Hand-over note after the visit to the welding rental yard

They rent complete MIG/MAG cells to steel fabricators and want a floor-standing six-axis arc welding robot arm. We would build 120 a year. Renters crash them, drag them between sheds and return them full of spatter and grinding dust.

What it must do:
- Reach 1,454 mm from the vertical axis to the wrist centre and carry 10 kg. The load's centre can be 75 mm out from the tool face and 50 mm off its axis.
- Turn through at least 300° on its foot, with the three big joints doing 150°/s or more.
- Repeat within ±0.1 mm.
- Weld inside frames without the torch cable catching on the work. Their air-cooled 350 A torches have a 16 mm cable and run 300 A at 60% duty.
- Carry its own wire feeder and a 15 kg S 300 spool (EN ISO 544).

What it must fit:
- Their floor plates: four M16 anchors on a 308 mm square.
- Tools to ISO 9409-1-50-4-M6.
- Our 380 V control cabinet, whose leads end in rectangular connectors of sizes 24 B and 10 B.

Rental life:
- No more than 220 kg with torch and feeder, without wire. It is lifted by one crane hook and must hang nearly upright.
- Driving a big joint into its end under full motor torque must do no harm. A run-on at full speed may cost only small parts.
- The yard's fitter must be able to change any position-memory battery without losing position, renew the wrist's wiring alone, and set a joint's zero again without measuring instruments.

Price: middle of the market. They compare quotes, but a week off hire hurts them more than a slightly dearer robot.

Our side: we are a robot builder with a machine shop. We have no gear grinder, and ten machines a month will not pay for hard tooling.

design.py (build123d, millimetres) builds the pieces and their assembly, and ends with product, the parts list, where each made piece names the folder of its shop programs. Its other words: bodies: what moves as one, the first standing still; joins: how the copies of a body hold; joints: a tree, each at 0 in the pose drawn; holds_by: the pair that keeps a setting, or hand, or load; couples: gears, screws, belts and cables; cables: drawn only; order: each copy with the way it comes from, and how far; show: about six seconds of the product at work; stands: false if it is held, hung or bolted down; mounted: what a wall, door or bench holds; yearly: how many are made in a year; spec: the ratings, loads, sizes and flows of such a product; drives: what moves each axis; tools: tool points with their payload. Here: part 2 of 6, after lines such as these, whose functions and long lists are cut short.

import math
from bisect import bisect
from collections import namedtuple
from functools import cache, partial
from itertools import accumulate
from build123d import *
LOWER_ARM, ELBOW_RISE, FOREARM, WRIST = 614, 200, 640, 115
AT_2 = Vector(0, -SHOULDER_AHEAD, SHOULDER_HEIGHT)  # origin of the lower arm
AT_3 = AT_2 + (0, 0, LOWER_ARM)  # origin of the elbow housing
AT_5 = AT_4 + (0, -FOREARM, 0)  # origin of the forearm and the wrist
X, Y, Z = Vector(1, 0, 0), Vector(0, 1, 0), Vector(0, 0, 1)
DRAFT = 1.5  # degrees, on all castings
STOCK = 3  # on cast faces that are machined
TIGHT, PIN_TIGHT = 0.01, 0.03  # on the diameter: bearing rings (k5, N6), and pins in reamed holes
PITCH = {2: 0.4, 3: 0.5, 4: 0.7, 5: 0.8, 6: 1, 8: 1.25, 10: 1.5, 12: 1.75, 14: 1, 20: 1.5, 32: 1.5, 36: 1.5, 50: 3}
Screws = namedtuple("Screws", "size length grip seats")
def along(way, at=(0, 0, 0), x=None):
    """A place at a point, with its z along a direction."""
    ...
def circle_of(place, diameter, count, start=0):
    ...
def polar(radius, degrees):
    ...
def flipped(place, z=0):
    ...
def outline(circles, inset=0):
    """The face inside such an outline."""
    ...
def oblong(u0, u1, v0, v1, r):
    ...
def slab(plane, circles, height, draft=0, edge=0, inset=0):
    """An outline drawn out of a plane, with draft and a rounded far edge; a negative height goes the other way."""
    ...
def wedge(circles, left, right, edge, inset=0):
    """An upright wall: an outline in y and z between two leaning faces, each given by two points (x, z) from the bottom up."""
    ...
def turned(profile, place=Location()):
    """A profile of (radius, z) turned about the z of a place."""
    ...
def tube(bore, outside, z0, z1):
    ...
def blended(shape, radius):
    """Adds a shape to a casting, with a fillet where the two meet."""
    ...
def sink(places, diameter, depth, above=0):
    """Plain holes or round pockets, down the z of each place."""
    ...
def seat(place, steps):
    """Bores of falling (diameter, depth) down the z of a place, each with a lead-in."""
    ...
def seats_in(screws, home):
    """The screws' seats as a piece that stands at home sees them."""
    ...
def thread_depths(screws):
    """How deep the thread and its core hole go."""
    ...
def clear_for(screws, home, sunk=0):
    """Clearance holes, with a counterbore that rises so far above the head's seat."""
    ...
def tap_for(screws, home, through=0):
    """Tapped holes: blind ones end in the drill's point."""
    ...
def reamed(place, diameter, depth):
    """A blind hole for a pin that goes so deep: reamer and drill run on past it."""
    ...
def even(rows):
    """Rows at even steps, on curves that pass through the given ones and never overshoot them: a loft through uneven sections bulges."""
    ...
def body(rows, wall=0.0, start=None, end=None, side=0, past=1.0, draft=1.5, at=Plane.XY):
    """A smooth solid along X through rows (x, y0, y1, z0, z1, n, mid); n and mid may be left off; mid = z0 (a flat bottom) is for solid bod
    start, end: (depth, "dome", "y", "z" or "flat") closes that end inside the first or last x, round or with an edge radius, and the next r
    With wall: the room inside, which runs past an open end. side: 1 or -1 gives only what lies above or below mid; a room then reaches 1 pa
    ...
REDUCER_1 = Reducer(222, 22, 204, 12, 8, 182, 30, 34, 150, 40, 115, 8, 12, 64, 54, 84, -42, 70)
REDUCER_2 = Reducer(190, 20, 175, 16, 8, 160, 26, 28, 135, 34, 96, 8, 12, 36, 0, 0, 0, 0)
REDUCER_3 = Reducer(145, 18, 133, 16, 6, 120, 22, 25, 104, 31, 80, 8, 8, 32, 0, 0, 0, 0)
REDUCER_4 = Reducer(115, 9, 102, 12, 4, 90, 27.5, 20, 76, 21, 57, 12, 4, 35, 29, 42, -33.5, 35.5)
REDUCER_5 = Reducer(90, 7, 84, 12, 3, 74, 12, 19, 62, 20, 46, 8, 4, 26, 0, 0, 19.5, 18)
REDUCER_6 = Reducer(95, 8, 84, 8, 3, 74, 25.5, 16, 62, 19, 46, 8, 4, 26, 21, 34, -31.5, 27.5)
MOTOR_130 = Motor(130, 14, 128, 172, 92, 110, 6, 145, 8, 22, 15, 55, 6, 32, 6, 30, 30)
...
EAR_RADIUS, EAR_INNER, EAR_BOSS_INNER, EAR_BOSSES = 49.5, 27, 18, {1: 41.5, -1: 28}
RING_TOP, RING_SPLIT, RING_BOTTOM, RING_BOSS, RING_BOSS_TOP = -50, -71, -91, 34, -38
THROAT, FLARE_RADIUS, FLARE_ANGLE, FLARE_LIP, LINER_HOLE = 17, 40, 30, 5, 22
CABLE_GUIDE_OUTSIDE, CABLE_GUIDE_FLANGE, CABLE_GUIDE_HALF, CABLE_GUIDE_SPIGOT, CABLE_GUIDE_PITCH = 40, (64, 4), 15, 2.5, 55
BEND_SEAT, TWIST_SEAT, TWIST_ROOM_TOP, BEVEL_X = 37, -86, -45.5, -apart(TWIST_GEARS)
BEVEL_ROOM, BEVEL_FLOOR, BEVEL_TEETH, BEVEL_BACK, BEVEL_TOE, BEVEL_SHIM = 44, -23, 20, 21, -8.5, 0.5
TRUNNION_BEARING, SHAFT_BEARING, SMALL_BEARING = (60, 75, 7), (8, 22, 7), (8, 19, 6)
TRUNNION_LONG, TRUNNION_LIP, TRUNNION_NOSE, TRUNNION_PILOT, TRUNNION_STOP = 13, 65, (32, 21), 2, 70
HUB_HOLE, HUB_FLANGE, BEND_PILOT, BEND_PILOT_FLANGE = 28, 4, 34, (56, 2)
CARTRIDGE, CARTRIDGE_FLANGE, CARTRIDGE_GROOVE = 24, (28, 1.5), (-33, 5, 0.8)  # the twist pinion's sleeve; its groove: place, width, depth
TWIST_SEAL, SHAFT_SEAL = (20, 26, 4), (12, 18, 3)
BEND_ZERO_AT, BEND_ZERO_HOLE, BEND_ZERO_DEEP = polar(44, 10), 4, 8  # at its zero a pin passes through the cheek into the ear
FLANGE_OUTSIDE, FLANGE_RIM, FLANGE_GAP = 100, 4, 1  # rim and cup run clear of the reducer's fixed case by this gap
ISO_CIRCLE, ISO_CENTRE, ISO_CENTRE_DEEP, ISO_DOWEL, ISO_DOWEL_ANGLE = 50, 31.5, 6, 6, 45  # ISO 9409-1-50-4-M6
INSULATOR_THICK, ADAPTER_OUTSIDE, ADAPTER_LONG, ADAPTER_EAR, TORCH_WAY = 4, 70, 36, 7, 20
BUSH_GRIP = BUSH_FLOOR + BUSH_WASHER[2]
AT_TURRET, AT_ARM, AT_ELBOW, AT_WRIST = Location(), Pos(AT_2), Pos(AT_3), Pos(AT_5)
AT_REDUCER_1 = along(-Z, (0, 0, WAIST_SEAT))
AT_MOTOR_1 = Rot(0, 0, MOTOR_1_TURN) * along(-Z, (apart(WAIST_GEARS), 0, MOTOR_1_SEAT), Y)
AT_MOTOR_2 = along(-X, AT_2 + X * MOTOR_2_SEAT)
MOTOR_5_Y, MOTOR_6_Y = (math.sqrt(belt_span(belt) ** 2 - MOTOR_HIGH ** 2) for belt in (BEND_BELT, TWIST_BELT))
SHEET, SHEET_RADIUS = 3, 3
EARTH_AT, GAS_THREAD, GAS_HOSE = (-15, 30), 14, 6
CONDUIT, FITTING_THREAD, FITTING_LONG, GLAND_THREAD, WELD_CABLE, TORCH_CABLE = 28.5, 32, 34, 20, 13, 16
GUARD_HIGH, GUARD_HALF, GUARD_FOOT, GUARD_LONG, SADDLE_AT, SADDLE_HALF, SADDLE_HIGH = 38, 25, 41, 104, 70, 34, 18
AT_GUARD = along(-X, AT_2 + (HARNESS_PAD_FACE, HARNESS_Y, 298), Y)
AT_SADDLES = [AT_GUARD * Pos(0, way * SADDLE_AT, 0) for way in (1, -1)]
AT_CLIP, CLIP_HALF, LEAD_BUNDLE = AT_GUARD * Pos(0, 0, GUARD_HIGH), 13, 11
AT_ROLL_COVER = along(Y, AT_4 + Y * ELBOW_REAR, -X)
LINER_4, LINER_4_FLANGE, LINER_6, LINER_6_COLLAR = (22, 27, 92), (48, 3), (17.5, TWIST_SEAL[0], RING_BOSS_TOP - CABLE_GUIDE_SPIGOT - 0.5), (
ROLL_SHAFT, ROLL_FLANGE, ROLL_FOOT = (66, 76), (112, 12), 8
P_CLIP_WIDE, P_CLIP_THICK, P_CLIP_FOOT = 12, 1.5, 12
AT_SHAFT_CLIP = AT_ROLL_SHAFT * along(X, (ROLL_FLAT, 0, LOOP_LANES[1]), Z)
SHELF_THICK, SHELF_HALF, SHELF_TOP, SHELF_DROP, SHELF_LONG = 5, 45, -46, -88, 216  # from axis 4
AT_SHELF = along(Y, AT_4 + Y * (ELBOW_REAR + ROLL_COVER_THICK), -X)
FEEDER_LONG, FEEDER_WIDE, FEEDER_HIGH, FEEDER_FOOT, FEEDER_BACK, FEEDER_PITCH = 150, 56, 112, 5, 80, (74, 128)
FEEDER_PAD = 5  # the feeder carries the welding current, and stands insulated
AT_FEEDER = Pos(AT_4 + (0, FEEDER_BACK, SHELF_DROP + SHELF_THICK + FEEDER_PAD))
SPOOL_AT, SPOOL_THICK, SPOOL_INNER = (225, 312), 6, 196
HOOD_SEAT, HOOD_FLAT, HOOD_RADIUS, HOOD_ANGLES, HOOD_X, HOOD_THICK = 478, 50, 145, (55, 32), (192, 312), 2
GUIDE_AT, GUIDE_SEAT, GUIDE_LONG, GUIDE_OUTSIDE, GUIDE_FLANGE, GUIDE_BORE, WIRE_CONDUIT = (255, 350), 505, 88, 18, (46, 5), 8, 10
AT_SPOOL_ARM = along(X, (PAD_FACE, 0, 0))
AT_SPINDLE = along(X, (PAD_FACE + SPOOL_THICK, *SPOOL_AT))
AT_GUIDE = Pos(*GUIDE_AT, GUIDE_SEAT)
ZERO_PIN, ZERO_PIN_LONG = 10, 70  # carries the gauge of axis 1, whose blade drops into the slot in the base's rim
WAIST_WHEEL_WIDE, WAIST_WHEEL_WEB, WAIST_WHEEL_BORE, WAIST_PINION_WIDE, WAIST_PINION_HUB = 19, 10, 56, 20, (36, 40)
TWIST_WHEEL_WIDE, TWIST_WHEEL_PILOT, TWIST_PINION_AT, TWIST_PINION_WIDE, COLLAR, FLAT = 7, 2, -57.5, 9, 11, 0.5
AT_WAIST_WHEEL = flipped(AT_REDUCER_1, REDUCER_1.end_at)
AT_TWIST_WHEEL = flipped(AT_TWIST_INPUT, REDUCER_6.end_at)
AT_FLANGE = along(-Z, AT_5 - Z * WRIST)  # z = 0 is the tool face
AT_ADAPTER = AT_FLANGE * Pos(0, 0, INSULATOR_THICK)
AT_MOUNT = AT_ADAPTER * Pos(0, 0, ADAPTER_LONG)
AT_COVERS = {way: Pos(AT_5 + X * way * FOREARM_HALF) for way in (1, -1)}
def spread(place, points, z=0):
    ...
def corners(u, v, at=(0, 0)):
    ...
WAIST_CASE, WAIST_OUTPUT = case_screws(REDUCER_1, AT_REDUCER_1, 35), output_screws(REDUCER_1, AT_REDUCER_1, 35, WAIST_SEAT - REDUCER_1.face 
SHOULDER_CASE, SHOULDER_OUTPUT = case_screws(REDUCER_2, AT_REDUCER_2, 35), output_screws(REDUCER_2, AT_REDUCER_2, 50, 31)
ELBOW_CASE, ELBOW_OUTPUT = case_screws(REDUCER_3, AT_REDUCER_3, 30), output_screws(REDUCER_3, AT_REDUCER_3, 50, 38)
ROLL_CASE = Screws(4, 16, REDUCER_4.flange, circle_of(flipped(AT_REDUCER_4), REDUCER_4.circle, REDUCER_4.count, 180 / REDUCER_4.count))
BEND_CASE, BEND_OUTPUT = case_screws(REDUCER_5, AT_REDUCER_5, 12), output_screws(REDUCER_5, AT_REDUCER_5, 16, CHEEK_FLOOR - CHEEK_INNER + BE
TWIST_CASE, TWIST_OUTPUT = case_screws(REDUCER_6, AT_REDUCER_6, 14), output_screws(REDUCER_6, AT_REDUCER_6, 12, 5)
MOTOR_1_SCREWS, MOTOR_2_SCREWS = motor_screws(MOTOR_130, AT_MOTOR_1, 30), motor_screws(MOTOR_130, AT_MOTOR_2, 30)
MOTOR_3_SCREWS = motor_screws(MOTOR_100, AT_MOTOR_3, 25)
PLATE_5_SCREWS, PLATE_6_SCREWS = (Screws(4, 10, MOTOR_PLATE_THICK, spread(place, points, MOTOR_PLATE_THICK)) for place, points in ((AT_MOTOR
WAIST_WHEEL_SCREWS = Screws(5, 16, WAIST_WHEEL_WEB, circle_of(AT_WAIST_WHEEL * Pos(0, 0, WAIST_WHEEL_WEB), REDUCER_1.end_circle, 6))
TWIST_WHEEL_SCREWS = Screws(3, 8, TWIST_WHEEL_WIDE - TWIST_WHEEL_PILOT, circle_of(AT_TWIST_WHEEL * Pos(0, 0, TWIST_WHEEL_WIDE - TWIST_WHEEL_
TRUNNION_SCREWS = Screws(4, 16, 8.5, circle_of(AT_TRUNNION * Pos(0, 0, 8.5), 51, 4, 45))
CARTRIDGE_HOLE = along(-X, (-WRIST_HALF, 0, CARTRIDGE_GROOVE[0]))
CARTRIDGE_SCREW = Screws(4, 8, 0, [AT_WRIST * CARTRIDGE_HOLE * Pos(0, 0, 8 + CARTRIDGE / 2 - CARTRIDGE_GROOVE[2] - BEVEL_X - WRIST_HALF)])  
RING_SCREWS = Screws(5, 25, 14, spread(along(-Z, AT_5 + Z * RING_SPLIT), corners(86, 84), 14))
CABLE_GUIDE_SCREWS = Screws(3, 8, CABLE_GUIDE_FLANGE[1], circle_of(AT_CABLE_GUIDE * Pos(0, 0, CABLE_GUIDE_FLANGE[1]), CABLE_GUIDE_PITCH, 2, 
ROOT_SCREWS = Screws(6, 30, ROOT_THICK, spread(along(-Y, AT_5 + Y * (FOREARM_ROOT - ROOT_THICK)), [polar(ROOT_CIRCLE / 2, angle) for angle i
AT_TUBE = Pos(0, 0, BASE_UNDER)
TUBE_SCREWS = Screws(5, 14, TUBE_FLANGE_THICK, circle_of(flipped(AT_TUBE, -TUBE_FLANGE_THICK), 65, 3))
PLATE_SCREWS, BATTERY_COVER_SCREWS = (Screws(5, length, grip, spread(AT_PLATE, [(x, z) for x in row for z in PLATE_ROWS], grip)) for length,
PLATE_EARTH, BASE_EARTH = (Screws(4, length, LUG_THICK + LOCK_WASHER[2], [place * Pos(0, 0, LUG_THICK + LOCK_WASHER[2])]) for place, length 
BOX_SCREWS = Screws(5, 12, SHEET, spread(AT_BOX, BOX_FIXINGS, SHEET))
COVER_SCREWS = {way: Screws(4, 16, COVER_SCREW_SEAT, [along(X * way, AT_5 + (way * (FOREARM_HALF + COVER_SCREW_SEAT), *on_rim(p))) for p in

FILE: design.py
BULGE_SCREWS = Screws(5, 60, BULGE_SCREW_SEAT, [along(-X, AT_3 + (BULGE_FACE - BULGE_SCREW_SEAT, y, z)) for y, z in BULGE_SCREW_AT])
CASE_RIM = [polar(ROLL_WHEEL_ROOM / 2 + 6, a) for a in (-60, 0, 60, 120)] + [(u - MOTOR_4_X, v) for u, v in (polar(ROLL_PINION_ROOM / 2 + 6, a) for a in (105, 180, 255))]
SHELF_AT = CASE_RIM[0], (-CASE_RIM[0][0], CASE_RIM[0][1])
ROLL_COVER_SCREWS = Screws(5, 16, ROLL_COVER_THICK, spread(AT_ROLL_COVER, CASE_RIM[1:], ROLL_COVER_THICK))
SHELF_SCREWS = Screws(5, 20, ROLL_COVER_THICK + SHELF_THICK, spread(AT_SHELF, SHELF_AT, SHELF_THICK))
LINER_SCREWS = Screws(3, 8, LINER_4_FLANGE[1], circle_of(AT_SHELF * Pos(0, 0, LINER_4_FLANGE[1]), 38, 3, 90))
FEEDER_SCREWS = Screws(6, 20, FEEDER_PAD + FEEDER_FOOT + BUSH_GRIP, spread(AT_FEEDER, corners(*FEEDER_PITCH), FEEDER_FOOT + BUSH_GRIP))
GUARD_SCREWS = Screws(5, 12, SHEET, spread(AT_GUARD, corners(2 * SADDLE_HALF, 76), SHEET))
SADDLE_SCREWS = Screws(5, 12, 4, [seat for place in AT_SADDLES for seat in circle_of(place * Pos(0, 0, 4), 2 * SADDLE_HALF, 2)])
CLIP_SCREWS = Screws(3, 6, 3, circle_of(AT_CLIP * Pos(0, 0, 3), 2 * CLIP_HALF, 2))
AT_LEAD_CLIP = along(-X, AT_3 + (BULGE_FACE, *LEAD_CLIP_AT), Z)
AT_COUPLING = along(-X, AT_3 + (BULGE_FACE, *COUPLING_AT), Z)
LEAD_CLIP_SCREWS, COUPLING_SCREWS = (Screws(3, 8, 3, circle_of(place * Pos(0, 0, 3), 2 * CLIP_HALF, 2)) for place in (AT_LEAD_CLIP, AT_COUPLING))
SHAFT_CLIP_SCREW = Screws(4, 6, P_CLIP_THICK, [AT_SHAFT_CLIP * Pos(-P_CLIP_FOOT, 0, P_CLIP_THICK)])
SPOOL_ARM_SCREWS = Screws(8, 16, SPOOL_THICK, spread(AT_SPOOL_ARM, corners(112, 42, (0, 261)), SPOOL_THICK))
SPINDLE_SCREWS = Screws(6, 20, SPOOL_THICK, circle_of(flipped(AT_SPINDLE, -SPOOL_THICK), 50, 3, 90))
HOOD_SCREWS = Screws(4, 6, HOOD_THICK, [Pos(x, SPOOL_AT[0], HOOD_SEAT + HOOD_THICK) for x in (210, 270)])
GUIDE_SCREWS = Screws(5, 10, GUIDE_FLANGE[1], circle_of(AT_GUIDE * Pos(0, 0, GUIDE_FLANGE[1]), 33, 2))
ADAPTER_SCREWS = Screws(6, 25, INSULATOR_THICK + ADAPTER_EAR + BUSH_GRIP, circle_of(AT_ADAPTER * Pos(0, 0, ADAPTER_EAR + BUSH_GRIP), ISO_CIRCLE, 4))
MOUNT_SCREWS = Screws(5, 25, 17, circle_of(AT_MOUNT * Pos(0, 0, 17), 54, 4, 45))
AT_DOWEL = AT_FLANGE * Pos(*polar(ISO_CIRCLE / 2, ISO_DOWEL_ANGLE))
# stops of axes 2 and 3: an M12 screw holds a steel sleeve in a polyurethane tyre; each bears its drive's peak torque
AT_BUFFERS, BUFFER_SEAT = [along(-X, (SHOULDER_FACE, *track[-1])) for track in TRACKS], (BUFFER_SPIGOT[0], BUFFER_SPIGOT[1] + 0.5)
SHOULDER_BUFFERS = Screws(12, 35, BUFFER_GRIP, [place * Pos(0, 0, BUFFER_GRIP - BUFFER_SEAT[1]) for place in AT_BUFFERS])
ELBOW_BUFFERS = Screws(12, 30, ELBOW_BUFFER_GRIP, [along(X, AT_3 + (ARM_INNER_3 + ELBOW_BUFFER_GRIP, y, z)) for y, z in ELBOW_BUFFER_AT])
WAIST_PLUGS = Screws(8, 8, 0, [Pos(50, -54, DECK), Pos(-30, 48, DECK)])
DRAIN_PLUG = Screws(12, 16, 0, [AT_DRAIN * Pos(0, 0, -1)])
SHOULDER_PLUG = Screws(8, 8, 0, [along(X, AT_2 + (MOTOR_2_SEAT, 0, 72))])
HUB_PLUGS = Screws(8, 8, 0, [along(-X, AT_2 + X * ARM_OUTER_2), along(-X, AT_3 + X * ARM_OUTER_3)])
ELBOW_PLUG = Screws(8, 8, 0, [along(Y, AT_3 + (-14, ELBOW_BOSS - 2, 0))])
# the plug in front serves the bend reducer; the twist gears' room is filled at the ear and vented at the ring, from behind
WRIST_PLUGS = Screws(6, 6, 0, [along(Y, AT_5 + (-40, EAR_RADIUS - 0.5, 0)), along(Y, AT_5 + (0, WRIST_DEEP_HALF - 1, -57.5)), along(-Y, AT_5 + (33, -EAR_RADIUS, -29))])
WRIST_WAY, WRIST_WAY_LONG = 5, 35
# The bend reducer's grease goes in by a hole in its case where the front plug's way meets it, through its bearing, and out by a second hole at the vent on the far side
BEND_VENT_X, BEND_VENT_ANGLE, CASE_PORT = 32.5, 45, 3
BEND_VENT = Screws(5, 5, 0, [AT_WRIST * Rot(BEND_VENT_ANGLE, 0, 0) * along(Y, (BEND_VENT_X, EAR_RADIUS - 0.5, 0))])
VENT_WAY, VENT_WAY_LONG = BEND_VENT.size - PITCH[BEND_VENT.size], EAR_RADIUS - REDUCER_5.body / 2 + 1
BEND_INLET = WRIST_PLUGS.seats[2].position - AT_5
CASE_PORTS = [AT_WRIST * Rot(angle, 0, 0) * along(Y, (x, REDUCER_5.body / 2, 0))
              for x, angle in ((BEND_INLET.X, 180 - math.degrees(math.asin(2 * BEND_INLET.Z / REDUCER_5.body))), (BEND_VENT_X, BEND_VENT_ANGLE))]
LIFT_PLUGS, EYE_PLUG = Screws(12, 16, 0, [Pos(*at) for at in LIFT_HOLES]), Screws(12, 16, 0, [AT_ELBOW * Pos(*EYE_AT)])  # close the threads of the eyes


# ---------------------------------------------------------------- castings as they leave the sand: outer body, and the room that the cores form
def level(z):
    return Plane.XY.offset(z)


def side(x):
    return Plane.YZ.offset(x)


def front(y):
    """A plane whose u and v are x and z; it faces forward, toward -y."""
    return Plane.XZ.offset(-y)


def disc(radius, u=0, v=0):
    return [(u, v, radius)]


@cache
def base_blank():
    bottom = level(-STOCK)
    with BuildPart() as blank:
        add(slab(bottom, oblong(-FOOT_HALF, FOOT_HALF, -FOOT_HALF, FOOT_HALF, FOOT_CORNER), FOOT_HIGH + STOCK, DRAFT, 4))
        blended(slab(bottom, disc(BASE_RADIUS), BASE_HIGH + STOCK, DRAFT, 6), 5)
        blended(slab(bottom, disc(BASE_BOSS / 2 + 5), BASE_TOP + 2 * STOCK, DRAFT), 2)
        blended(slab(bottom, oblong(-TUNNEL_HALF - 3, TUNNEL_HALF + 3, 0, TUNNEL_END + 6, 12), TUNNEL_HIGH + STOCK, DRAFT, 6), 4)
    return blank.part


@cache
def base_room():
    with BuildPart() as room:
        add(slab(level(-STOCK - 1), disc(BASE_RADIUS - BASE_WALL), BASE_HIGH - BASE_DECK + STOCK + 1, DRAFT, 8))
        add(turned([(0, BASE_UNDER - STOCK), (BASE_UNDER_BOSS / 2, BASE_UNDER - STOCK), (BASE_HAUNCH / 2, BASE_HIGH - BASE_DECK), (0, BASE_HIGH)]), mode=Mode.SUBTRACT)
        add(slab(Plane(AT_STOP), [(0, 0, STOP_BOSS / 2), (0, 20, STOP_BOSS / 2)], -STOP_SHANK[1]), mode=Mode.SUBTRACT)
        add(slab(level(BASE_HIGH), oblong(-BASE_RADIUS, -50, -DRAIN_RIB / 2, DRAIN_RIB / 2, 4), -DRAIN_RIB), mode=Mode.SUBTRACT)
        add(slab(front(TUNNEL_END + 10), TUNNEL_MOUTH, 180))
        add(slab(front(TUNNEL_END - 16), oblong(-TUNNEL_HALF + 8, TUNNEL_HALF - 8, 9, TUNNEL_HIGH - 8, 8), 160))
        add(slab(level(BASE_UNDER - 10), disc(TUBE_OUTSIDE / 2 - STOCK), 45))
    return room.part


MOTOR_1_PAD = [(MOTOR_1_AT[0] + u, MOTOR_1_AT[1] + v, 19) for u, v in (polar(MOTOR_130.circle / 2, MOTOR_1_TURN + 45 + 90 * k) for k in range(4))]


@cache
def turret_blank():
    z0 = TURRET_FOOT - STOCK
    with BuildPart() as blank:
        add(slab(level(z0), disc(DRUM_RADIUS), DECK - z0, DRAFT, 10))
        blended(wedge(COLUMN, COLUMN_LEFT, COLUMN_RIGHT, 8).split(level(z0)), 5)
        for circles, top, draft, edge, blend in ((HUMP, HUMP_TOP, HUMP_DRAFT, 8, 4), (PAD, PAD_TOP, DRAFT, 6, 5), (STEP, STEP_TOP, DRAFT, 8, 4), (disc(SKIRT_RADIUS), SKIRT_TOP, DRAFT, 8, 3),
                                                 (SOCKET, SOCKET_TOP + STOCK, DRAFT, 0, 2), (TAB, TAB_TOP, DRAFT, 3, 2), (MOTOR_1_PAD, MOTOR_1_SEAT + STOCK, DRAFT, 0, 3)):
            blended(slab(level(z0), circles, top - z0, draft, edge), blend)
        add(slab(level(z0), disc(DECK_BOSS / 2 + 3), DECK_BOSS_TOP - z0, DRAFT))
    return blank.part


@cache
def turret_room():
    """Under the deck, in the column, the hump and the pad, and round the waist's gears; all open at the bottom."""
    z0, wall, unit = TURRET_FOOT - STOCK - 1, TURRET_WALL, REDUCER_1
    with BuildPart() as room:
        for circles, top, draft in ((disc(SKIRT_RADIUS), SKIRT_TOP - 7, DRAFT), (disc(DRUM_RADIUS), DECK - 8, DRAFT), (HUMP, HUMP_TOP - 8, HUMP_DRAFT), (PAD, DECK - 10, DRAFT)):
            add(slab(level(z0), circles, top - z0, draft, 4, wall + 9 * (circles is PAD)))
        add(slab(level(z0), STEP, STEP_TOP - 7 - z0, DRAFT, 4, wall + 8))
        add(slab(level(z0), SOCKET, SOCKET_TOP - 10 - z0, DRAFT, 4, 7))
        add(slab(level(WAIST_SEAT - STOCK), oblong(COLUMN_LEFT[0][0] + 2, COLUMN_RIGHT[0][0] - 2, -SKIRT_RADIUS - 5, -30, 2), 140), mode=Mode.SUBTRACT)  # the column's walls go on to the hub
        add(wedge(COLUMN, COLUMN_LEFT, COLUMN_RIGHT, 4, wall + 1) & Solid.make_box(200, 230, 240, Plane((-100, -300, z0))))
        add(slab(side(-80), disc(SHOULDER_BOSS + 8, AT_2.Y, AT_2.Z), 120), mode=Mode.SUBTRACT)
        add(turned([(0, WAIST_SEAT - STOCK), (WAIST_HUB, WAIST_SEAT - STOCK), (WAIST_HUB, WAIST_SEAT + 22), (unit.body / 2 + 8, WAIST_SEAT + 32), (unit.body / 2 + 8, DECK), (0, DECK)]), mode=Mode.SUBTRACT)
        add(slab(level(WAIST_SEAT + 18), disc(40, *MOTOR_1_AT), DECK - WAIST_SEAT), mode=Mode.SUBTRACT)
        add([slab(level(under), circles, WAIST_WEB_TOP - under) for circles, under in WAIST_LUG], mode=Mode.SUBTRACT)
        add([slab(side(-80), run, 80 + SHOULDER_FACE + wall + 1, inset=-wall) for run in TRACK_RUNS], mode=Mode.SUBTRACT)
        for angle in BUFFER_ANGLES:
            boss = [(AT_2.Y + y, AT_2.Z + z, BUFFER_BOSS / 2) for y, z in (polar(radius, angle) for radius in (SHOULDER_BOSS, BUFFER_RADIUS))]
            add(slab(side(-80), boss, 80 + BUFFER_BOSS_END), mode=Mode.SUBTRACT)
        add(slab(level(HUMP_TOP), disc(LIFT_BOSS[0], *LIFT_HOLES[0][:2]), -LIFT_BOSS[1]), mode=Mode.SUBTRACT)
        add(slab(side(-90), HUMP_WINDOW, 42))
        add(slab(level(z0), disc(unit.body / 2 - STOCK), GEAR_ROOM_TOP - z0, 0, 5))
        add(slab(level(WAIST_SEAT + 27), disc(32, *MOTOR_1_AT), MOTOR_1_SEAT - WAIST_SEAT - 20))
        add(slab(level(DECK + 2), disc(MOTOR_130.pilot / 2 - STOCK, *MOTOR_1_AT), MOTOR_1_SEAT - DECK + 5))
    return room.part


def reducer_room(unit, motor, face, flange_seat, motor_seat):
    """The cored room for a reducer and its motor's shaft, along x."""
    steps = [(unit.outside / 2 - STOCK, face - 14), (unit.outside / 2 - STOCK, flange_seat - STOCK), (unit.body / 2 - STOCK, flange_seat - STOCK), (unit.body / 2 - STOCK, motor_seat - MOTOR_WALL),
             (motor.pilot / 2 - STOCK, motor_seat - MOTOR_WALL), (motor.pilot / 2 - STOCK, motor_seat + 14)]
    return turned([(0, steps[0][1]), *steps, (0, steps[-1][1])], along(X))


@cache
def shoulder_room():
    return reducer_room(REDUCER_2, MOTOR_130, SHOULDER_FACE, SHOULDER_SEAT, MOTOR_2_SEAT).moved(AT_ARM)


ARM_PLANE = Plane(origin=(0, 0, 0), x_dir=(0, 0, 1), z_dir=(0, 1, 0))


@cache
def arm_blank():
    with BuildPart() as blank:
        add(body(ARM_ROWS, start=(-ARM_ROWS[0][0], "y"), end=(ARM_ROWS[-1][0] - LOWER_ARM, "y"), at=ARM_PLANE))
        blended(slab(front(0), ARM_LUG, -ARM_LUG_ENDS[0], DRAFT, 3) + slab(front(0), ARM_LUG, -ARM_LUG_ENDS[1], DRAFT, 3), 2)
        blended(slab(front(0), HARNESS_PAD, HARNESS_PAD_HALF - HARNESS_Y, DRAFT, 4) + slab(front(0), HARNESS_PAD, -HARNESS_PAD_HALF - HARNESS_Y, DRAFT, 4), 2)
    return blank.part


@cache
def arm_room():
    fine = [row for row in even(ARM_ROWS) if ARM_HOLLOW[0] < row[0] < ARM_HOLLOW[1]]
    rows = [(z, x0 + ARM_WALL, x1 - ARM_WALL, y0 + ARM_WALL, y1 - ARM_WALL, n, mid) for z, x0, x1, y0, y1, n, mid in fine]
    with BuildPart() as room:
        add(body(rows, at=ARM_PLANE))
        for y, z in CORE_HOLES:
            add(slab(side(CORE_PAD), disc(CORE_HOLE / 2 - STOCK, y, z), 36))
    return room.part


BARREL_PLANE = Plane(origin=(0, 0, ELBOW_RISE), x_dir=(0, -1, 0), z_dir=(1, 0, 0))

@cache
def elbow_blank():
    parting = side(0)
    with BuildPart() as blank:
        add(body([(y, -top, -bottom, *rest) for y, bottom, top, *rest in BARREL_ROWS], at=BARREL_PLANE))
        blended(slab(parting, NECK, NECK_LEFT, DRAFT, 10) + slab(parting, NECK, NECK_RIGHT, DRAFT, 10), 5)
        blended(slab(parting, disc(ELBOW_BOSS), ELBOW_FACE - STOCK, DRAFT) + slab(parting, disc(ELBOW_BOSS), MOTOR_3_SEAT + STOCK, DRAFT, 2), 5)
        blended(slab(parting, BULGE, BULGE_FACE - STOCK, DRAFT, 0, -1.7), 5)
        add(slab(parting, ELBOW_LUG, ELBOW_LUG_FACE, DRAFT, 6))
        with BuildPart(mode=Mode.PRIVATE) as case:
            add(slab(front(ELBOW_REAR + 8), [(u, v + ELBOW_RISE, r) for u, v, r in GEAR_CASE], 60))
            tilt = math.tan(math.radians(DRAFT))
            split(bisect_by=Plane((0, ELBOW_REAR + 6, 0), z_dir=(-tilt, -1, 0)))
            split(bisect_by=Plane((0, MOTOR_4_SEAT - 6, 0), z_dir=(-tilt, 1, 0)))
            split(bisect_by=parting)
        add(case.part)
    return blank.part


@cache
def elbow_room():
    """The cable chamber round the roll shaft, open to the side, the front and the rear, and the hollow of the neck."""
    roll = along(Y, Z * ELBOW_RISE)
    rear, ahead = ROLL_CHAMBER_ENDS
    with BuildPart() as room:
        add(slab(side(-ELBOW_WALL - 3), BULGE, BULGE_FACE, 0, 0, 15))
        add(slab(side(NECK_LEFT + ELBOW_WALL), NECK, NECK_RIGHT - NECK_LEFT - 2 * ELBOW_WALL, 0, 0, ELBOW_WALL + 1))
        add(slab(side(-100), disc(ELBOW_BOSS - 2), 200), mode=Mode.SUBTRACT)
        add(turned(tube(0, ROLL_WHEEL_ROOM + 22, rear, 0), roll), mode=Mode.SUBTRACT)
        add(turned(tube(0, ROLL_CHAMBER + 2 * CHAMBER_WALL, ELBOW_FRONT - 10, rear), roll), mode=Mode.SUBTRACT)
        add(slab(side(-ROLL_SHAFT[1] / 2), CHAMBER_WINDOW, -28))
        steps = [(ROLL_WHEEL_ROOM, ELBOW_REAR + 12), (ROLL_WHEEL_ROOM, ROLL_SEAT + STOCK), (REDUCER_4.body, ROLL_SEAT + STOCK), (REDUCER_4.body, rear), (ROLL_CHAMBER + 2 * STOCK, rear),
                 (ROLL_CHAMBER + 2 * STOCK, ahead), (ROLL_BEARING[1] - 6, ahead), (ROLL_BEARING[1] - 6, ELBOW_FRONT - 12)]
        add(turned([(0, steps[0][1]), *[(d / 2 - STOCK, y) for d, y in steps], (0, steps[-1][1])], roll))
        add(slab(Plane(roll * Pos(0, 0, ROLL_PINION_FLOOR + STOCK)), BELT_ROOM, ELBOW_REAR + 12 - ROLL_PINION_FLOOR - STOCK, inset=STOCK))
        add([slab(side(BULGE_FACE - 20), pad, 30) for pad in (LEAD_CLIP_PAD, COUPLING_PAD)], mode=Mode.SUBTRACT)
    return room.part


@cache
def elbow_reducer_room():
    return reducer_room(REDUCER_3, MOTOR_100, ELBOW_FACE, ELBOW_SEAT, MOTOR_3_SEAT)


AT_BULGE = Pos(AT_3 + X * BULGE_FACE)
CONDUIT_SEAT = along(CONDUIT_WAY, CONDUIT_AT - X * BULGE_FACE)


@cache
def bulge_blank():
    with BuildPart() as blank:
        add(slab(side(STOCK), BULGE, -BULGE_DEEP - STOCK, BULGE_DRAFT, BULGE_EDGE))
        split(bisect_by=Plane(CONDUIT_SEAT * Pos(0, 0, 2)), keep=Keep.BOTTOM)
    return blank.part


@cache
def bulge_room():
    with BuildPart() as room:
        add(slab(side(STOCK), BULGE, -BULGE_DEEP - STOCK + BULGE_WALL, BULGE_DRAFT, BULGE_EDGE - BULGE_WALL, BULGE_WALL))
        split(bisect_by=Plane(CONDUIT_SEAT * Pos(0, 0, -7)), keep=Keep.BOTTOM)
        for y, z in BULGE_SCREW_AT:
            add(slab(side(-BULGE_DEEP), disc(11, y, z), BULGE_DEEP + 2 * STOCK, 2), mode=Mode.SUBTRACT)
    return room.part


AT_KEY_WAYS = [along(-Y, (place.position.X, MOTOR_FRONT - MOTOR_FRONT_WALL, place.position.Z)) for place in seats_in(ROOT_SCREWS, AT_WRIST)[:2]]


@cache
def forearm_blank():
    with BuildPart() as blank:
        for way in (1, -1):
            add(slab(side(0), FOREARM_SIDE, way * (FOREARM_HALF + STOCK), FOREARM_DRAFT))
        add(turned([(0, FOREARM_ROOT + 5), (0, FOREARM_ROOT - ROOT_THICK - 6), (ROOT_RADIUS - 4, FOREARM_ROOT - ROOT_THICK - 3), (ROOT_RADIUS, FOREARM_ROOT - ROOT_THICK + 2), (ROOT_RADIUS, FOREARM_ROOT + 2)], along(Y)))
    return blank.part


@cache
def forearm_room():
    """The fork, the torch cable's channel under the hump, and the motors' room."""
    half, wall, pads = FORK_HALF, MOTOR_FRONT - MOTOR_FRONT_WALL, seats_in(ROOT_SCREWS, AT_WRIST)
    with BuildPart() as room:
        add(slab(level(-90), [(half - 5, -70, 5), (half - 5, FORK_END, 5), (0, FORK_END + 36, half - 10), (5 - half, FORK_END, 5), (5 - half, -70, 5)], 200))
        add(slab(side(-half), [(0, -84, 6), (ROOT_FRONT - 6, -84, 6), (ROOT_FRONT - 6, CHANNEL - 6, 6), (wall + 6, CHANNEL + 6, -6), (wall - 6, 72, 6), (0, 41, 6)], 2 * half))
        add(slab(front(FOREARM_ROOT + 14), ROOT_WAY, 42))
        add(slab(side(-CHEEK_INNER), MOTOR_ROOM, 2 * CHEEK_INNER))
        for way, y in ((1, MOTOR_5_Y), (-1, MOTOR_6_Y)):
            add(slab(side(way * (CHEEK_INNER - 2)), disc(CHEEK_PAD / 2), way * 8), mode=Mode.SUBTRACT)
            add([slab(side(way * (CHEEK_INNER - 1)), window, way * 32) for window in CHEEK_WINDOWS[way]])
            add(slab(Plane((-way * LEAD_WAY_AT, y, CHANNEL - 2)), LEAD_WAY, 10))
        add([turned(tube(0, KEY_WAY, -MOTOR_FRONT_WALL - 2, 2), place) for place in AT_KEY_WAYS])
        add([turned(tube(0, ROOT_PAD[0], -8, ROOT_PAD[1]), place) for place in pads], mode=Mode.SUBTRACT)
    return room.part


@cache
def cover_blank(way):
    return slab(side(-way * 2), FOREARM_SIDE, way * (COVER_DEEP + 2), COVER_DRAFT, COVER_EDGE, COVER_INSET - 0.5)


@cache
def cover_room(way):
    return slab(side(-way * 2), FOREARM_SIDE, way * (COVER_DEEP + 2 - COVER_WALL), COVER_DRAFT, 5, FOREARM_RIM + 1)


RING = oblong(-WRIST_HALF, WRIST_HALF, -WRIST_DEEP_HALF, WRIST_DEEP_HALF, WRIST_CORNER)


@cache
def wrist_blank():
    z0 = RING_SPLIT - STOCK
    with BuildPart() as blank:
        for way, boss in EAR_BOSSES.items():
            for radius, inner, outer, edge in ((EAR_RADIUS, EAR_INNER, WRIST_HALF + 2, 3), (boss, EAR_BOSS_INNER, EAR_INNER + 8, 4)):
                faces = [((way * (inner - 2), z0), (way * (inner + 1), radius)), ((way * (outer + 2.5), z0), (way * outer, radius))][::way]
                add(wedge([(0, -110, radius + 2), (0, 0, radius)], *faces, edge))
        split(bisect_by=level(z0))
        add(slab(level(z0), disc(RING_BOSS), RING_BOSS_TOP + STOCK - z0, DRAFT, 5))
        blended(slab(level(z0), oblong(-WRIST_HALF - STOCK, WRIST_HALF + STOCK, -WRIST_DEEP_HALF, WRIST_DEEP_HALF, WRIST_CORNER + STOCK), RING_TOP - z0, DRAFT, 4), 3)
    return blank.part


# ---------------------------------------------------------------- castings, machined
ANCHORS = corners(2 * ANCHOR_HALF, 2 * ANCHOR_HALF)
PILOT_FLOOR = WAIST_SEAT - REDUCER_1.face
GALLERY_FLOOR = PILOT_FLOOR - DRAIN_GALLERY[1]
BASE_BORES = [(REDUCER_1.output, BASE_TOP - PILOT_FLOOR), (DRAIN_GALLERY[0], BASE_TOP - GALLERY_FLOOR), (TUBE_OUTSIDE, BASE_TOP - BASE_UNDER + 1)]
PLATE_FACE = oblong(-TUNNEL_HALF - 8, TUNNEL_HALF + 8, -8, TUNNEL_HIGH + 6, 4)
BASE_ZERO = zero_slot(BASE_RADIUS - 10, math.degrees(math.atan2(TAB[0][1], TAB[0][0])))
DRAIN_WAY, DRAIN_LONG = DRAIN_PLUG.size - PITCH[DRAIN_PLUG.size], -AT_DRAIN.position.X - DRAIN_FROM
AT_DRAIN_MOUTH, DRAIN_DROP = Pos(-DRAIN_FROM - 2, 0, GALLERY_FLOOR), GALLERY_FLOOR - AT_DRAIN.position.Z


def make_base():
    with BuildPart() as base:
        add(base_blank())
        add(base_room(), mode=Mode.SUBTRACT)
        split(bisect_by=level(0))
        add(slab(front(TUNNEL_END), PLATE_FACE, -10), mode=Mode.SUBTRACT)
        sink([Pos(0, 0, BASE_TOP)], BASE_BOSS + 14, 0, 2 * STOCK)
        seat(Pos(0, 0, BASE_TOP), BASE_BORES)
        sink([flipped(AT_TUBE)], BASE_UNDER_FACING, 0, 2 * STOCK)
        sink(spread(Location(), ANCHORS, ANCHOR_SEAT), ANCHOR_HOLE, ANCHOR_SEAT)
        sink(spread(Location(), ANCHORS, ANCHOR_SEAT), ANCHOR_SPOT, 0, 5)
        sink(spread(Location(), BASE_DOWEL_AT, FOOT_HIGH), BASE_DOWEL, FOOT_HIGH)
        clear_for(WAIST_OUTPUT, Location())
        seat(flipped(AT_TUBE), [(TUBE_OUTSIDE, 1)])
        for screws in (TUBE_SCREWS, BASE_EARTH, PLATE_SCREWS, BATTERY_COVER_SCREWS):
            tap_for(screws, Location())
        sink([AT_STOP], STOP_BOSS, 0, STOCK)
        seat(AT_STOP, [(STOP_SHANK[0], STOP_SHANK[1] + 1)])
        add(slab(level(BASE_HIGH), BASE_ZERO, -ZERO_SLOT_LONG), mode=Mode.SUBTRACT)
        add(slab(level(INLET_FLOOR), INLET_FACING, TUNNEL_HIGH), mode=Mode.SUBTRACT)
        sink([AT_INLET], GLAND_THREAD, INLET_WALL + 1)
        sink([AT_GAS], GAS_THREAD, INLET_WALL + 1)
        sink([AT_DRAIN], DRAIN_PLUG.size, thread_depths(DRAIN_PLUG)[0], 1)
        add(turned([(0, 0), (DRAIN_WAY / 2, 0), (DRAIN_WAY / 2, -DRAIN_LONG), (0, -DRAIN_LONG - DRAIN_WAY / 2 * math.tan(math.radians(31)))], AT_DRAIN), mode=Mode.SUBTRACT)
        sink([AT_DRAIN_MOUTH], GREASE_WAY, DRAIN_DROP)
    return base.part


AT_SOCKET = Pos(*SOCKET_AT, SOCKET_TOP)
AT_WELD_GLAND = along(-X, (STEP_FACE, *WELD_GLAND_AT))
AT_USER_HOLE = along(-X, (STEP_FACE, *USER_HOLE_AT))
AT_DECK = along(-Z, Z * (GEAR_ROOM_TOP + 1))
DECK_BORES = [(DECK_SEAL[1], DECK_SEAL[2]), (DECK_HOLE, DECK_BOSS_TOP - GEAR_ROOM_TOP)]
SHOULDER_BORES = [(REDUCER_2.outside + 2, SHOULDER_SEAT - SHOULDER_FACE), (REDUCER_2.body, SHOULDER_SEAT - SHOULDER_FACE + REDUCER_2.back + 2)]
AT_ZERO_PIN = Pos(*TAB[0][:2], TURRET_FOOT)
SHOULDER_ZERO = zero_slot(SHOULDER_BOSS - 5, 90, (AT_2.Y, AT_2.Z), 10)
STEP_FACING, PAD_FACING = oblong(-30, 136, 160, 280, 12), oblong(-110, 110, SKIRT_TOP + 2, 320, 4)
WAIST_FACING, SHOULDER_FACING, SOCKET_FACING = 2 * WAIST_HUB + 6, 2 * SHOULDER_BOSS + 4, 50


def make_turret():
    with BuildPart() as turret:
        add(turret_blank())
        add([*turret_room().solids(), shoulder_room()], mode=Mode.SUBTRACT)
        split(bisect_by=level(TURRET_FOOT))
        # axis 1
        sink([AT_REDUCER_1], WAIST_FACING, 0, 2 * STOCK)
        seat(AT_REDUCER_1, [(REDUCER_1.body, REDUCER_1.back + 2)])
        add(slab(level(MOTOR_1_SEAT), MOTOR_1_PAD, 2 * STOCK), mode=Mode.SUBTRACT)
        seat(flipped(AT_MOTOR_1), [(MOTOR_130.pilot, MOTOR_130.pilot_high + 2)])
        sink([AT_DECK], DECK_BOSS, 0, STOCK)
        seat(AT_DECK, DECK_BORES)
        # axis 2
        sink([along(-X, AT_2 + X * SHOULDER_FACE)], SHOULDER_FACING, 0, 10)
        seat(along(-X, AT_2 + X * SHOULDER_FACE), SHOULDER_BORES)
        sink([flipped(AT_MOTOR_2)], SHOULDER_FACING, 0, 12)
        seat(flipped(AT_MOTOR_2), [(MOTOR_130.pilot, MOTOR_WALL + 1)])
        add([slab(side(SHOULDER_FACE), run, -10) for run in TRACK_RUNS], mode=Mode.SUBTRACT)
        for place in AT_BUFFERS:
            seat(place, [BUFFER_SEAT])
        add(slab(side(SHOULDER_FACE), SHOULDER_ZERO, ZERO_SLOT_LONG), mode=Mode.SUBTRACT)
        # pads and cable ways
        add([slab(side(STEP_FACE), STEP_FACING, -10), slab(side(PAD_FACE), PAD_FACING, 10)], mode=Mode.SUBTRACT)
        sink([AT_SOCKET], SOCKET_FACING, 0, 2 * STOCK)
        sink([AT_SOCKET], FITTING_THREAD, 14)
        sink([AT_WELD_GLAND], GLAND_THREAD, 14)
        sink([AT_USER_HOLE], USER_WAY, 12)
        sink([flipped(AT_ZERO_PIN)], ZERO_PIN - PIN_TIGHT, TAB_TOP - TURRET_FOOT)
        for screws in (WAIST_CASE, MOTOR_1_SCREWS, SHOULDER_CASE, SHOULDER_BUFFERS, SHOULDER_PLUG, MOTOR_2_SCREWS, SPOOL_ARM_SCREWS):
            tap_for(screws, AT_TURRET)
        tap_for(LIFT_PLUGS, AT_TURRET, LIFT_THROUGH)
        for screws in (WAIST_PLUGS, BOX_SCREWS):
            tap_for(screws, AT_TURRET, 11)
        sink(SHOULDER_PLUG.seats, GREASE_WAY, 30)
    return turret.part


HARNESS_FACING = oblong(HARNESS_Y - HARNESS_PAD_HALF - 8, HARNESS_Y + HARNESS_PAD_HALF + 8, 206, 390, 12)
AT_CORE_HOLES = [along(X, (CORE_PAD + 28, y, z)) for y, z in CORE_HOLES]
LUG_ZERO, LUG_ZERO_FLOOR, ARM_ZERO = zero_slot(RELIEF_INNER, 90, reach=48), LUG_TIP - 4, zero_slot(65, 0, (0, LOWER_ARM))
LUG_FACING = [(y, BUFFER_RADIUS, 26) for y in ARM_LUG_ENDS]


def relief(face, way):
    """The pocket beside the lug, whose one wall is the lug's face; way is 1 in front and -1 behind."""
    radii = RELIEF_INNER + RELIEF_CORNER + 0.5, RELIEF_OUTER - RELIEF_CORNER
    near = [polar(radius, face + way * math.degrees(math.asin(RELIEF_CORNER / radius))) for radius in radii]
    far = [polar(radius, face + way * RELIEF_SWEEP) for radius in radii[::-1]]
    return [*[(*corner, RELIEF_CORNER) for corner in near + far][::way], (0, 0, -RELIEF_INNER)]


RELIEFS = [relief(face, way) for face, way in zip(LUG_FACES, (-1, 1))]


def make_lower_arm():
    with BuildPart() as arm:
        add(arm_blank())
        add(arm_room(), mode=Mode.SUBTRACT)
        add([slab(side(ARM_OUTER_2), SCOOP_2, -45), slab(side(ARM_OUTER_3), SCOOP_3, -35), slab(side(HARNESS_PAD_FACE), HARNESS_FACING, -6)], mode=Mode.SUBTRACT)
        add([slab(side(ARM_INNER_2), ARM_FACE_2, 8), slab(side(ARM_INNER_3), ARM_FACE_3, 8)], mode=Mode.SUBTRACT)
        add([slab(side(LUG_TIP), LUG_FACING, 8), *[slab(side(RELIEF_FLOOR), pocket, LUG_TIP - RELIEF_FLOOR + 8) for pocket in RELIEFS]], mode=Mode.SUBTRACT)
        seat(along(X, (ARM_INNER_2, 0, 0)), [(REDUCER_2.output, PILOT_DEEP)])
        seat(along(X, (ARM_INNER_3, 0, LOWER_ARM)), [(REDUCER_3.output, PILOT_DEEP)])
        sink(AT_CORE_HOLES, CORE_HOLE, 26)
        add([slab(side(LUG_ZERO_FLOOR), LUG_ZERO, ZERO_SLOT_LONG), slab(side(ARM_INNER_3), ARM_ZERO, -ZERO_SLOT_LONG)], mode=Mode.SUBTRACT)
        for screws in (SHOULDER_OUTPUT, ELBOW_OUTPUT):
            clear_for(screws, AT_ARM, 18)
        for screws in (HUB_PLUGS, ELBOW_BUFFERS, GUARD_SCREWS, SADDLE_SCREWS):
            tap_for(screws, AT_ARM)
        sink(seats_in(HUB_PLUGS, AT_ARM), GREASE_WAY, 54)
    return arm.part


AT_ROLL = along(Y, Z * ELBOW_RISE)  # axis 4 in the elbow housing, z to the rear
AT_MOTOR_LEADS = along(X, (NECK_RIGHT, *MOTOR_LEAD_AT))
ELBOW_BORES = [(REDUCER_3.outside + 2, ELBOW_SEAT - ELBOW_FACE), (REDUCER_3.body, ELBOW_SEAT - ELBOW_FACE + REDUCER_3.back + 2)]
ROLL_BORES = [(ROLL_WHEEL_ROOM, ELBOW_REAR - ROLL_SEAT), (REDUCER_4.body, ELBOW_REAR - ROLL_CHAMBER_ENDS[0])]
NOSE_BORES = [(ROLL_BEARING[1] - TIGHT, ROLL_SHOULDER - ELBOW_FRONT), (ROLL_ABUTMENT, ROLL_CHAMBER_ENDS[1] - ELBOW_FRONT + 1)]
MOTOR_4_SLOT = [(MOTOR_4_X + end * MOTOR_4_SLIDE, 0, MOTOR_60.pilot / 2 + 0.1) for end in (-1, 1)]
AT_MOTOR_4_HOLES, MOTOR_4_HOLE = circle_of(AT_ROLL * Pos(MOTOR_4_X, 0, ROLL_PINION_FLOOR), MOTOR_60.circle, 4, 45), 10
ELBOW_ZERO, NOSE_ZERO = zero_slot(ELBOW_BOSS - 5, 0), zero_slot(ROOT_RADIUS - 4, ROLL_ZERO_ANGLE, (0, ELBOW_RISE), 12)
MOTOR_4_FACING = round(MOTOR_4_X - MOTOR_60.frame / 2 - MOTOR_4_SLIDE - 2)


def make_elbow_housing():
    with BuildPart() as elbow:
        add(elbow_blank())
        add([*elbow_room().solids(), elbow_reducer_room()], mode=Mode.SUBTRACT)
        # axis 3
        sink([along(-X, X * ELBOW_FACE)], 2 * ELBOW_BOSS, 0, 2 * STOCK)
        seat(along(-X, X * ELBOW_FACE), ELBOW_BORES)
        sink([along(X, X * MOTOR_3_SEAT)], 2 * ELBOW_BOSS + 2, 0, 2 * STOCK)
        seat(along(X, X * MOTOR_3_SEAT), [(MOTOR_100.pilot, MOTOR_WALL + 1)])
        sink([AT_MOTOR_LEADS], MOTOR_LEAD_HOLE, ELBOW_WALL + 2, 1)
        add(slab(side(BULGE_FACE), BULGE, -2 * STOCK, 0, 0, -3), mode=Mode.SUBTRACT)
        # axis 4
        add(slab(Plane(AT_ROLL * Pos(0, 0, ELBOW_REAR)), GEAR_CASE, 10, 0, 0, -8), mode=Mode.SUBTRACT)
        seat(AT_ROLL * Pos(0, 0, ELBOW_REAR), ROLL_BORES)
        add(slab(Plane(AT_ROLL * Pos(0, 0, ROLL_PINION_FLOOR)), BELT_ROOM, ELBOW_REAR - ROLL_PINION_FLOOR), mode=Mode.SUBTRACT)
        add(slab(Plane(AT_ROLL * Pos(0, 0, MOTOR_4_SEAT)), MOTOR_4_SLOT, ROLL_PINION_FLOOR - MOTOR_4_SEAT), mode=Mode.SUBTRACT)
        sink(AT_MOTOR_4_HOLES, MOTOR_4_HOLE, ROLL_PINION_FLOOR - MOTOR_4_SEAT)
        with Locations((MOTOR_4_FACING, MOTOR_4_SEAT, ELBOW_RISE)):
            Box(100, 10, 160, align=(Align.MIN, Align.MAX, Align.CENTER), mode=Mode.SUBTRACT)
        sink([flipped(AT_ROLL, ELBOW_FRONT)], 140, 0, 2 * STOCK)
        seat(flipped(AT_ROLL, ELBOW_FRONT), NOSE_BORES)
        add([slab(side(ELBOW_FACE), ELBOW_ZERO, ZERO_SLOT_LONG), slab(front(ELBOW_FRONT), NOSE_ZERO, -ZERO_SLOT_LONG)], mode=Mode.SUBTRACT)
        for screws in (ELBOW_CASE, MOTOR_3_SCREWS, ROLL_CASE, BULGE_SCREWS, ROLL_COVER_SCREWS, SHELF_SCREWS, ELBOW_PLUG, LEAD_CLIP_SCREWS, COUPLING_SCREWS):
            tap_for(screws, AT_ELBOW)
        sink([Pos(*EYE_AT)], EYE_SPOT, 0, STOCK)
        tap_for(EYE_PLUG, AT_ELBOW, EYE_THROUGH)
        sink(seats_in(ELBOW_PLUG, AT_ELBOW), GREASE_WAY, 30)
        sink(seats_in(ELBOW_PLUG, AT_ELBOW), 14, 0, 4)
    return elbow.part


def notches(screws, home, circles, wide):
    """The recess for each screw's head in a cover, open to its edge."""
    edge, out = outline(circles, -wide).outer_wire(), []
    for place in seats_in(screws, home):
        y, z = place.position.Y, place.position.Z
        near = edge.closest_points(Vertex(y, z, 0))[0]
        out.append([(near.X, near.Y, wide / 2), (y, z, wide / 2)])
    return out


FITTING_SEAT = 50
BULGE_NOTCHES, COVER_NOTCHES = notches(BULGE_SCREWS, AT_BULGE, BULGE, BULGE_NOTCH), notches(COVER_SCREWS[1], AT_COVERS[1], FOREARM_SIDE, COVER_NOTCH)


def make_elbow_cover():
    with BuildPart() as cover:
        add(bulge_blank())
        add(bulge_room(), mode=Mode.SUBTRACT)
        split(bisect_by=side(0), keep=Keep.BOTTOM)
        add([slab(side(-BULGE_SCREW_SEAT), notch, -BULGE_DEEP) for notch in BULGE_NOTCHES], mode=Mode.SUBTRACT)
        clear_for(BULGE_SCREWS, AT_BULGE)
        sink([CONDUIT_SEAT], FITTING_SEAT, 0, 4)
        sink([CONDUIT_SEAT], FITTING_THREAD, 12)
    return cover.part


ROOT_BORES, ROOT_ZERO = [(ROOT_PILOT, PILOT_DEEP + 1)], zero_slot(ROOT_RADIUS - 4, ROLL_ZERO_ANGLE, reach=12)
TRUNNION_SEAT = 6.5
CHEEK_BORES = {1: [(BEND_PILOT, CHEEK_FLOOR - CHEEK_INNER + 1)], -1: [(TRUNNION_BEARING[1] - TIGHT, TRUNNION_SEAT), (TRUNNION_STOP, CHEEK_FLOOR - CHEEK_INNER + 1)]}

def make_forearm():
    with BuildPart() as forearm:
        add(forearm_blank())
        add(forearm_room(), mode=Mode.SUBTRACT)
        split(bisect_by=side(FOREARM_HALF), keep=Keep.BOTTOM)
        split(bisect_by=side(-FOREARM_HALF))
        for way in (1, -1):
            add(slab(side(way * CHEEK_FLOOR), FOREARM_SIDE, way * 20, 0, 0, FOREARM_RIM), mode=Mode.SUBTRACT)
            tap_for(COVER_SCREWS[way], AT_WRIST)
            sink([along(-X * way, X * way * CHEEK_INNER)], CHEEK_PAD + 4, 0, 4)
            seat(along(X * way, X * way * CHEEK_FLOOR), CHEEK_BORES[way])
        sink([along(-X, (-CHEEK_FLOOR, *BEND_ZERO_AT))], BEND_ZERO_HOLE, CHEEK_FLOOR - CHEEK_INNER)
        sink([along(Y, Y * FOREARM_ROOT)], 2 * ROOT_RADIUS + 4, 0, 8)
        seat(along(Y, Y * FOREARM_ROOT), ROOT_BORES)
        add(slab(front(FOREARM_ROOT), ROOT_ZERO, ZERO_SLOT_LONG), mode=Mode.SUBTRACT)
        clear_for(BEND_OUTPUT, AT_WRIST)
        sink(seats_in(ROOT_SCREWS, AT_WRIST), ROOT_PAD[0] + 1, 0, ROOT_PAD[1] + 1)
        clear_for(ROOT_SCREWS, AT_WRIST)
        for screws in (PLATE_5_SCREWS, PLATE_6_SCREWS):
            tap_for(screws, AT_WRIST, CHEEK_FLOOR - CHEEK_INNER)
    return forearm.part


def make_left_cover():
    with BuildPart() as cover:
        add(cover_blank(1))
        add(cover_room(1), mode=Mode.SUBTRACT)
        split(bisect_by=side(0))
        add([slab(side(COVER_SCREW_SEAT), notch, COVER_DEEP) for notch in COVER_NOTCHES], mode=Mode.SUBTRACT)
        clear_for(COVER_SCREWS[1], AT_COVERS[1])
    return cover.part


def make_right_cover():
    with BuildPart() as cover:
        add(mirror(make_left_cover(), Plane.YZ, mode=Mode.PRIVATE))
    return cover.part


WRIST_BELOW, PINION_BELOW = along(-Z, Z * RING_SPLIT), along(-Z, (BEVEL_X, 0, RING_SPLIT))
AT_TWIST_SEAL, AT_BEND_ZERO = along(-Z, Z * TWIST_ROOM_TOP), along(-X, (-WRIST_HALF, *BEND_ZERO_AT))
TWIST_WHEEL_ROOM, TWIST_PINION_ROOM = 50, 34
GUIDE_FACING = oblong(-CABLE_GUIDE_HALF - 1, CABLE_GUIDE_HALF + 1, -RING_BOSS - 10, RING_BOSS + 10, 11)
BEND_BORES = [(REDUCER_5.outside + 1, WRIST_HALF - BEND_SEAT), (REDUCER_5.body, WRIST_HALF - BEND_SEAT + REDUCER_5.back + 0.5)]
TWIST_BORES = [(REDUCER_6.body, TWIST_SEAT + REDUCER_6.back + 0.5 - RING_SPLIT), (TWIST_WHEEL_ROOM, TWIST_ROOM_TOP - RING_SPLIT)]
CARTRIDGE_BORE = [(CARTRIDGE, -TWIST_ROOM_TOP - 15)]


def make_wrist_body():
    with BuildPart() as wrist:
        add(wrist_blank())
        split(bisect_by=level(RING_SPLIT))
        split(bisect_by=side(WRIST_HALF), keep=Keep.BOTTOM)
        split(bisect_by=side(-WRIST_HALF))
        seat(along(X, X * WRIST_HALF), BEND_BORES)
        seat(along(-X, -X * WRIST_HALF), [(BEVEL_ROOM, WRIST_HALF + BEVEL_FLOOR)])
        seat(WRIST_BELOW, TWIST_BORES)
        add(slab(level(RING_BOSS_TOP), GUIDE_FACING, STOCK + 1), mode=Mode.SUBTRACT)
        sink([WRIST_BELOW], LINER_HOLE, RING_BOSS_TOP - RING_SPLIT)
        seat(AT_TWIST_SEAL, [TWIST_SEAL[1:]])
        sink([PINION_BELOW], TWIST_PINION_ROOM, TWIST_ROOM_TOP - RING_SPLIT)
        seat(Pos(BEVEL_X, 0, 0) * AT_TWIST_SEAL, CARTRIDGE_BORE)
        sink([CARTRIDGE_HOLE], CARTRIDGE_SCREW.size, CARTRIDGE_SCREW.length + 1)
        reamed(AT_BEND_ZERO, BEND_ZERO_HOLE, BEND_ZERO_DEEP)
        for screws in (BEND_CASE, TRUNNION_SCREWS, RING_SCREWS, CABLE_GUIDE_SCREWS):
            tap_for(screws, AT_WRIST)
        for plugs, way, long in ((WRIST_PLUGS, WRIST_WAY, WRIST_WAY_LONG), (BEND_VENT, VENT_WAY, VENT_WAY_LONG)):
            sink(seats_in(plugs, AT_WRIST), plugs.size, thread_depths(plugs)[0], 2)
            sink(seats_in(plugs, AT_WRIST), way, long)
    return wrist.part


TWIST_HOUSING_BORES = [(REDUCER_6.outside + 1, TWIST_SEAT - RING_BOTTOM), (REDUCER_6.body, RING_SPLIT - RING_BOTTOM)]
HOUSING_ZERO, FLANGE_ZERO = zero_slot(WRIST_DEEP_HALF - 4, 90, reach=10), zero_slot(FLANGE_OUTSIDE / 2 - FLANGE_RIM - 1, -90, reach=10)


def make_twist_housing():
    with BuildPart() as housing:
        with BuildSketch(level(RING_BOTTOM)):
            add(outline(RING))
        extrude(amount=RING_SPLIT - RING_BOTTOM)
        seat(along(-Z, Z * RING_BOTTOM), TWIST_HOUSING_BORES)
        add(slab(level(RING_BOTTOM), HOUSING_ZERO, TWIST_SEAT - RING_BOTTOM - 1), mode=Mode.SUBTRACT)
        clear_for(RING_SCREWS, AT_WRIST, 7)
        tap_for(TWIST_CASE, AT_WRIST)
    return housing.part


# ---------------------------------------------------------------- gears; z = 0 is the face that seats
# Hobbed and case-hardened here; a gear maker then hones the flanks to ISO 1328 grade 6, which takes off less than the drawing shows
def tooth_space(module, teeth):
    """One flank of an involute tooth that stands on +x: points (radius, half angle) from the root to the tip."""
    pitch = module * teeth / 2
    base, root, tip = pitch * math.cos(math.radians(20)), pitch - 1.25 * module, pitch + module
    roll = lambda r: math.tan(a := math.acos(min(base / r, 1))) - a
    half = (math.pi / 2 - BACKLASH) / teeth + roll(pitch)
    return [(r, half - roll(r)) for r in (root, pitch - 0.2 * module, tip)]


def cut_teeth(module, teeth, z0, z1):
    """Takes the tooth spaces out of the blank."""
    flank, step = tooth_space(module, teeth), math.tau / teeth
    one, other = ([(r * math.cos(a), r * math.sin(a), z0) for r, a in points] for points in (flank, [(r, step - a) for r, a in flank]))
    clear = (*polar(flank[-1][0] + module, math.degrees(step / 2)), z0)
    space = Face(Wire([Edge.make_three_point_arc(*one), Edge.make_line(one[2], clear), Edge.make_line(clear, other[2]), Edge.make_three_point_arc(*other[::-1]), Edge.make_line(other[0], one[0])]))
    space = Solid.extrude(space, (0, 0, z1 - z0))
    add([space.rotate(Axis.Z, 360 * k / teeth) for k in range(teeth)], mode=Mode.SUBTRACT)


def tip_radius(module, teeth):
    return module * (teeth + 2) / 2


def wheel_profile(gears, unit, bore, pilot, wide, web=None, rim=None):
    """A wheel that is centred on a reducer's input end; with a web, it is dished inside its rim."""
    tip, top = tip_radius(gears.module, gears.wheel), wide - pilot
    dish = [(tip - rim, top), (tip - rim, web), (bore / 2, web)] if web else [(bore / 2, top)]
    return [(bore / 2, 0), (unit.end / 2, 0), (unit.end / 2, -pilot), (tip, -pilot), (tip, top), *dish]


WAIST_WHEEL = wheel_profile(WAIST_GEARS, REDUCER_1, WAIST_WHEEL_BORE, PILOT_DEEP, WAIST_WHEEL_WIDE, WAIST_WHEEL_WEB, 12)
TWIST_WHEEL = wheel_profile(TWIST_GEARS, REDUCER_6, REDUCER_6.bore, TWIST_WHEEL_PILOT, TWIST_WHEEL_WIDE)


def wheel(profile, gears, screws, home):
    with BuildPart() as gear:
        add(turned(profile))
        cut_teeth(gears.module, gears.wheel, profile[3][1], profile[4][1])
        clear_for(screws, home)
    return gear.part


def make_centre_gear():
    return wheel(WAIST_WHEEL, WAIST_GEARS, WAIST_WHEEL_SCREWS, AT_WAIST_WHEEL)


def make_twist_wheel():
    return wheel(TWIST_WHEEL, TWIST_GEARS, TWIST_WHEEL_SCREWS, AT_TWIST_WHEEL)


def keyway_to(motor):
    return motor.shaft / 2 + motor.key / 2 - 0.2  # DIN 6885


WAIST_PINION_TIP = tip_radius(WAIST_GEARS.module, WAIST_GEARS.pinion)
WAIST_PINION = [(MOTOR_130.shaft / 2, -1), (WAIST_PINION_TIP, -1), (WAIST_PINION_TIP, WAIST_PINION_WIDE - 1), (WAIST_PINION_HUB[0] / 2, WAIST_PINION_WIDE - 1),
                (WAIST_PINION_HUB[0] / 2, WAIST_PINION_HUB[1]), (MOTOR_130.shaft / 2, WAIST_PINION_HUB[1])]


def hub_keyway(wide, to):
    Box(to, wide, 100, align=(Align.MIN, Align.CENTER, Align.CENTER), mode=Mode.SUBTRACT)


def make_waist_pinion():
    with BuildPart() as gear:
        add(turned(WAIST_PINION))
        cut_teeth(WAIST_GEARS.module, WAIST_GEARS.pinion, WAIST_PINION[1][1], WAIST_PINION[2][1])
        hub_keyway(MOTOR_130.key, keyway_to(MOTOR_130))
    return gear.part
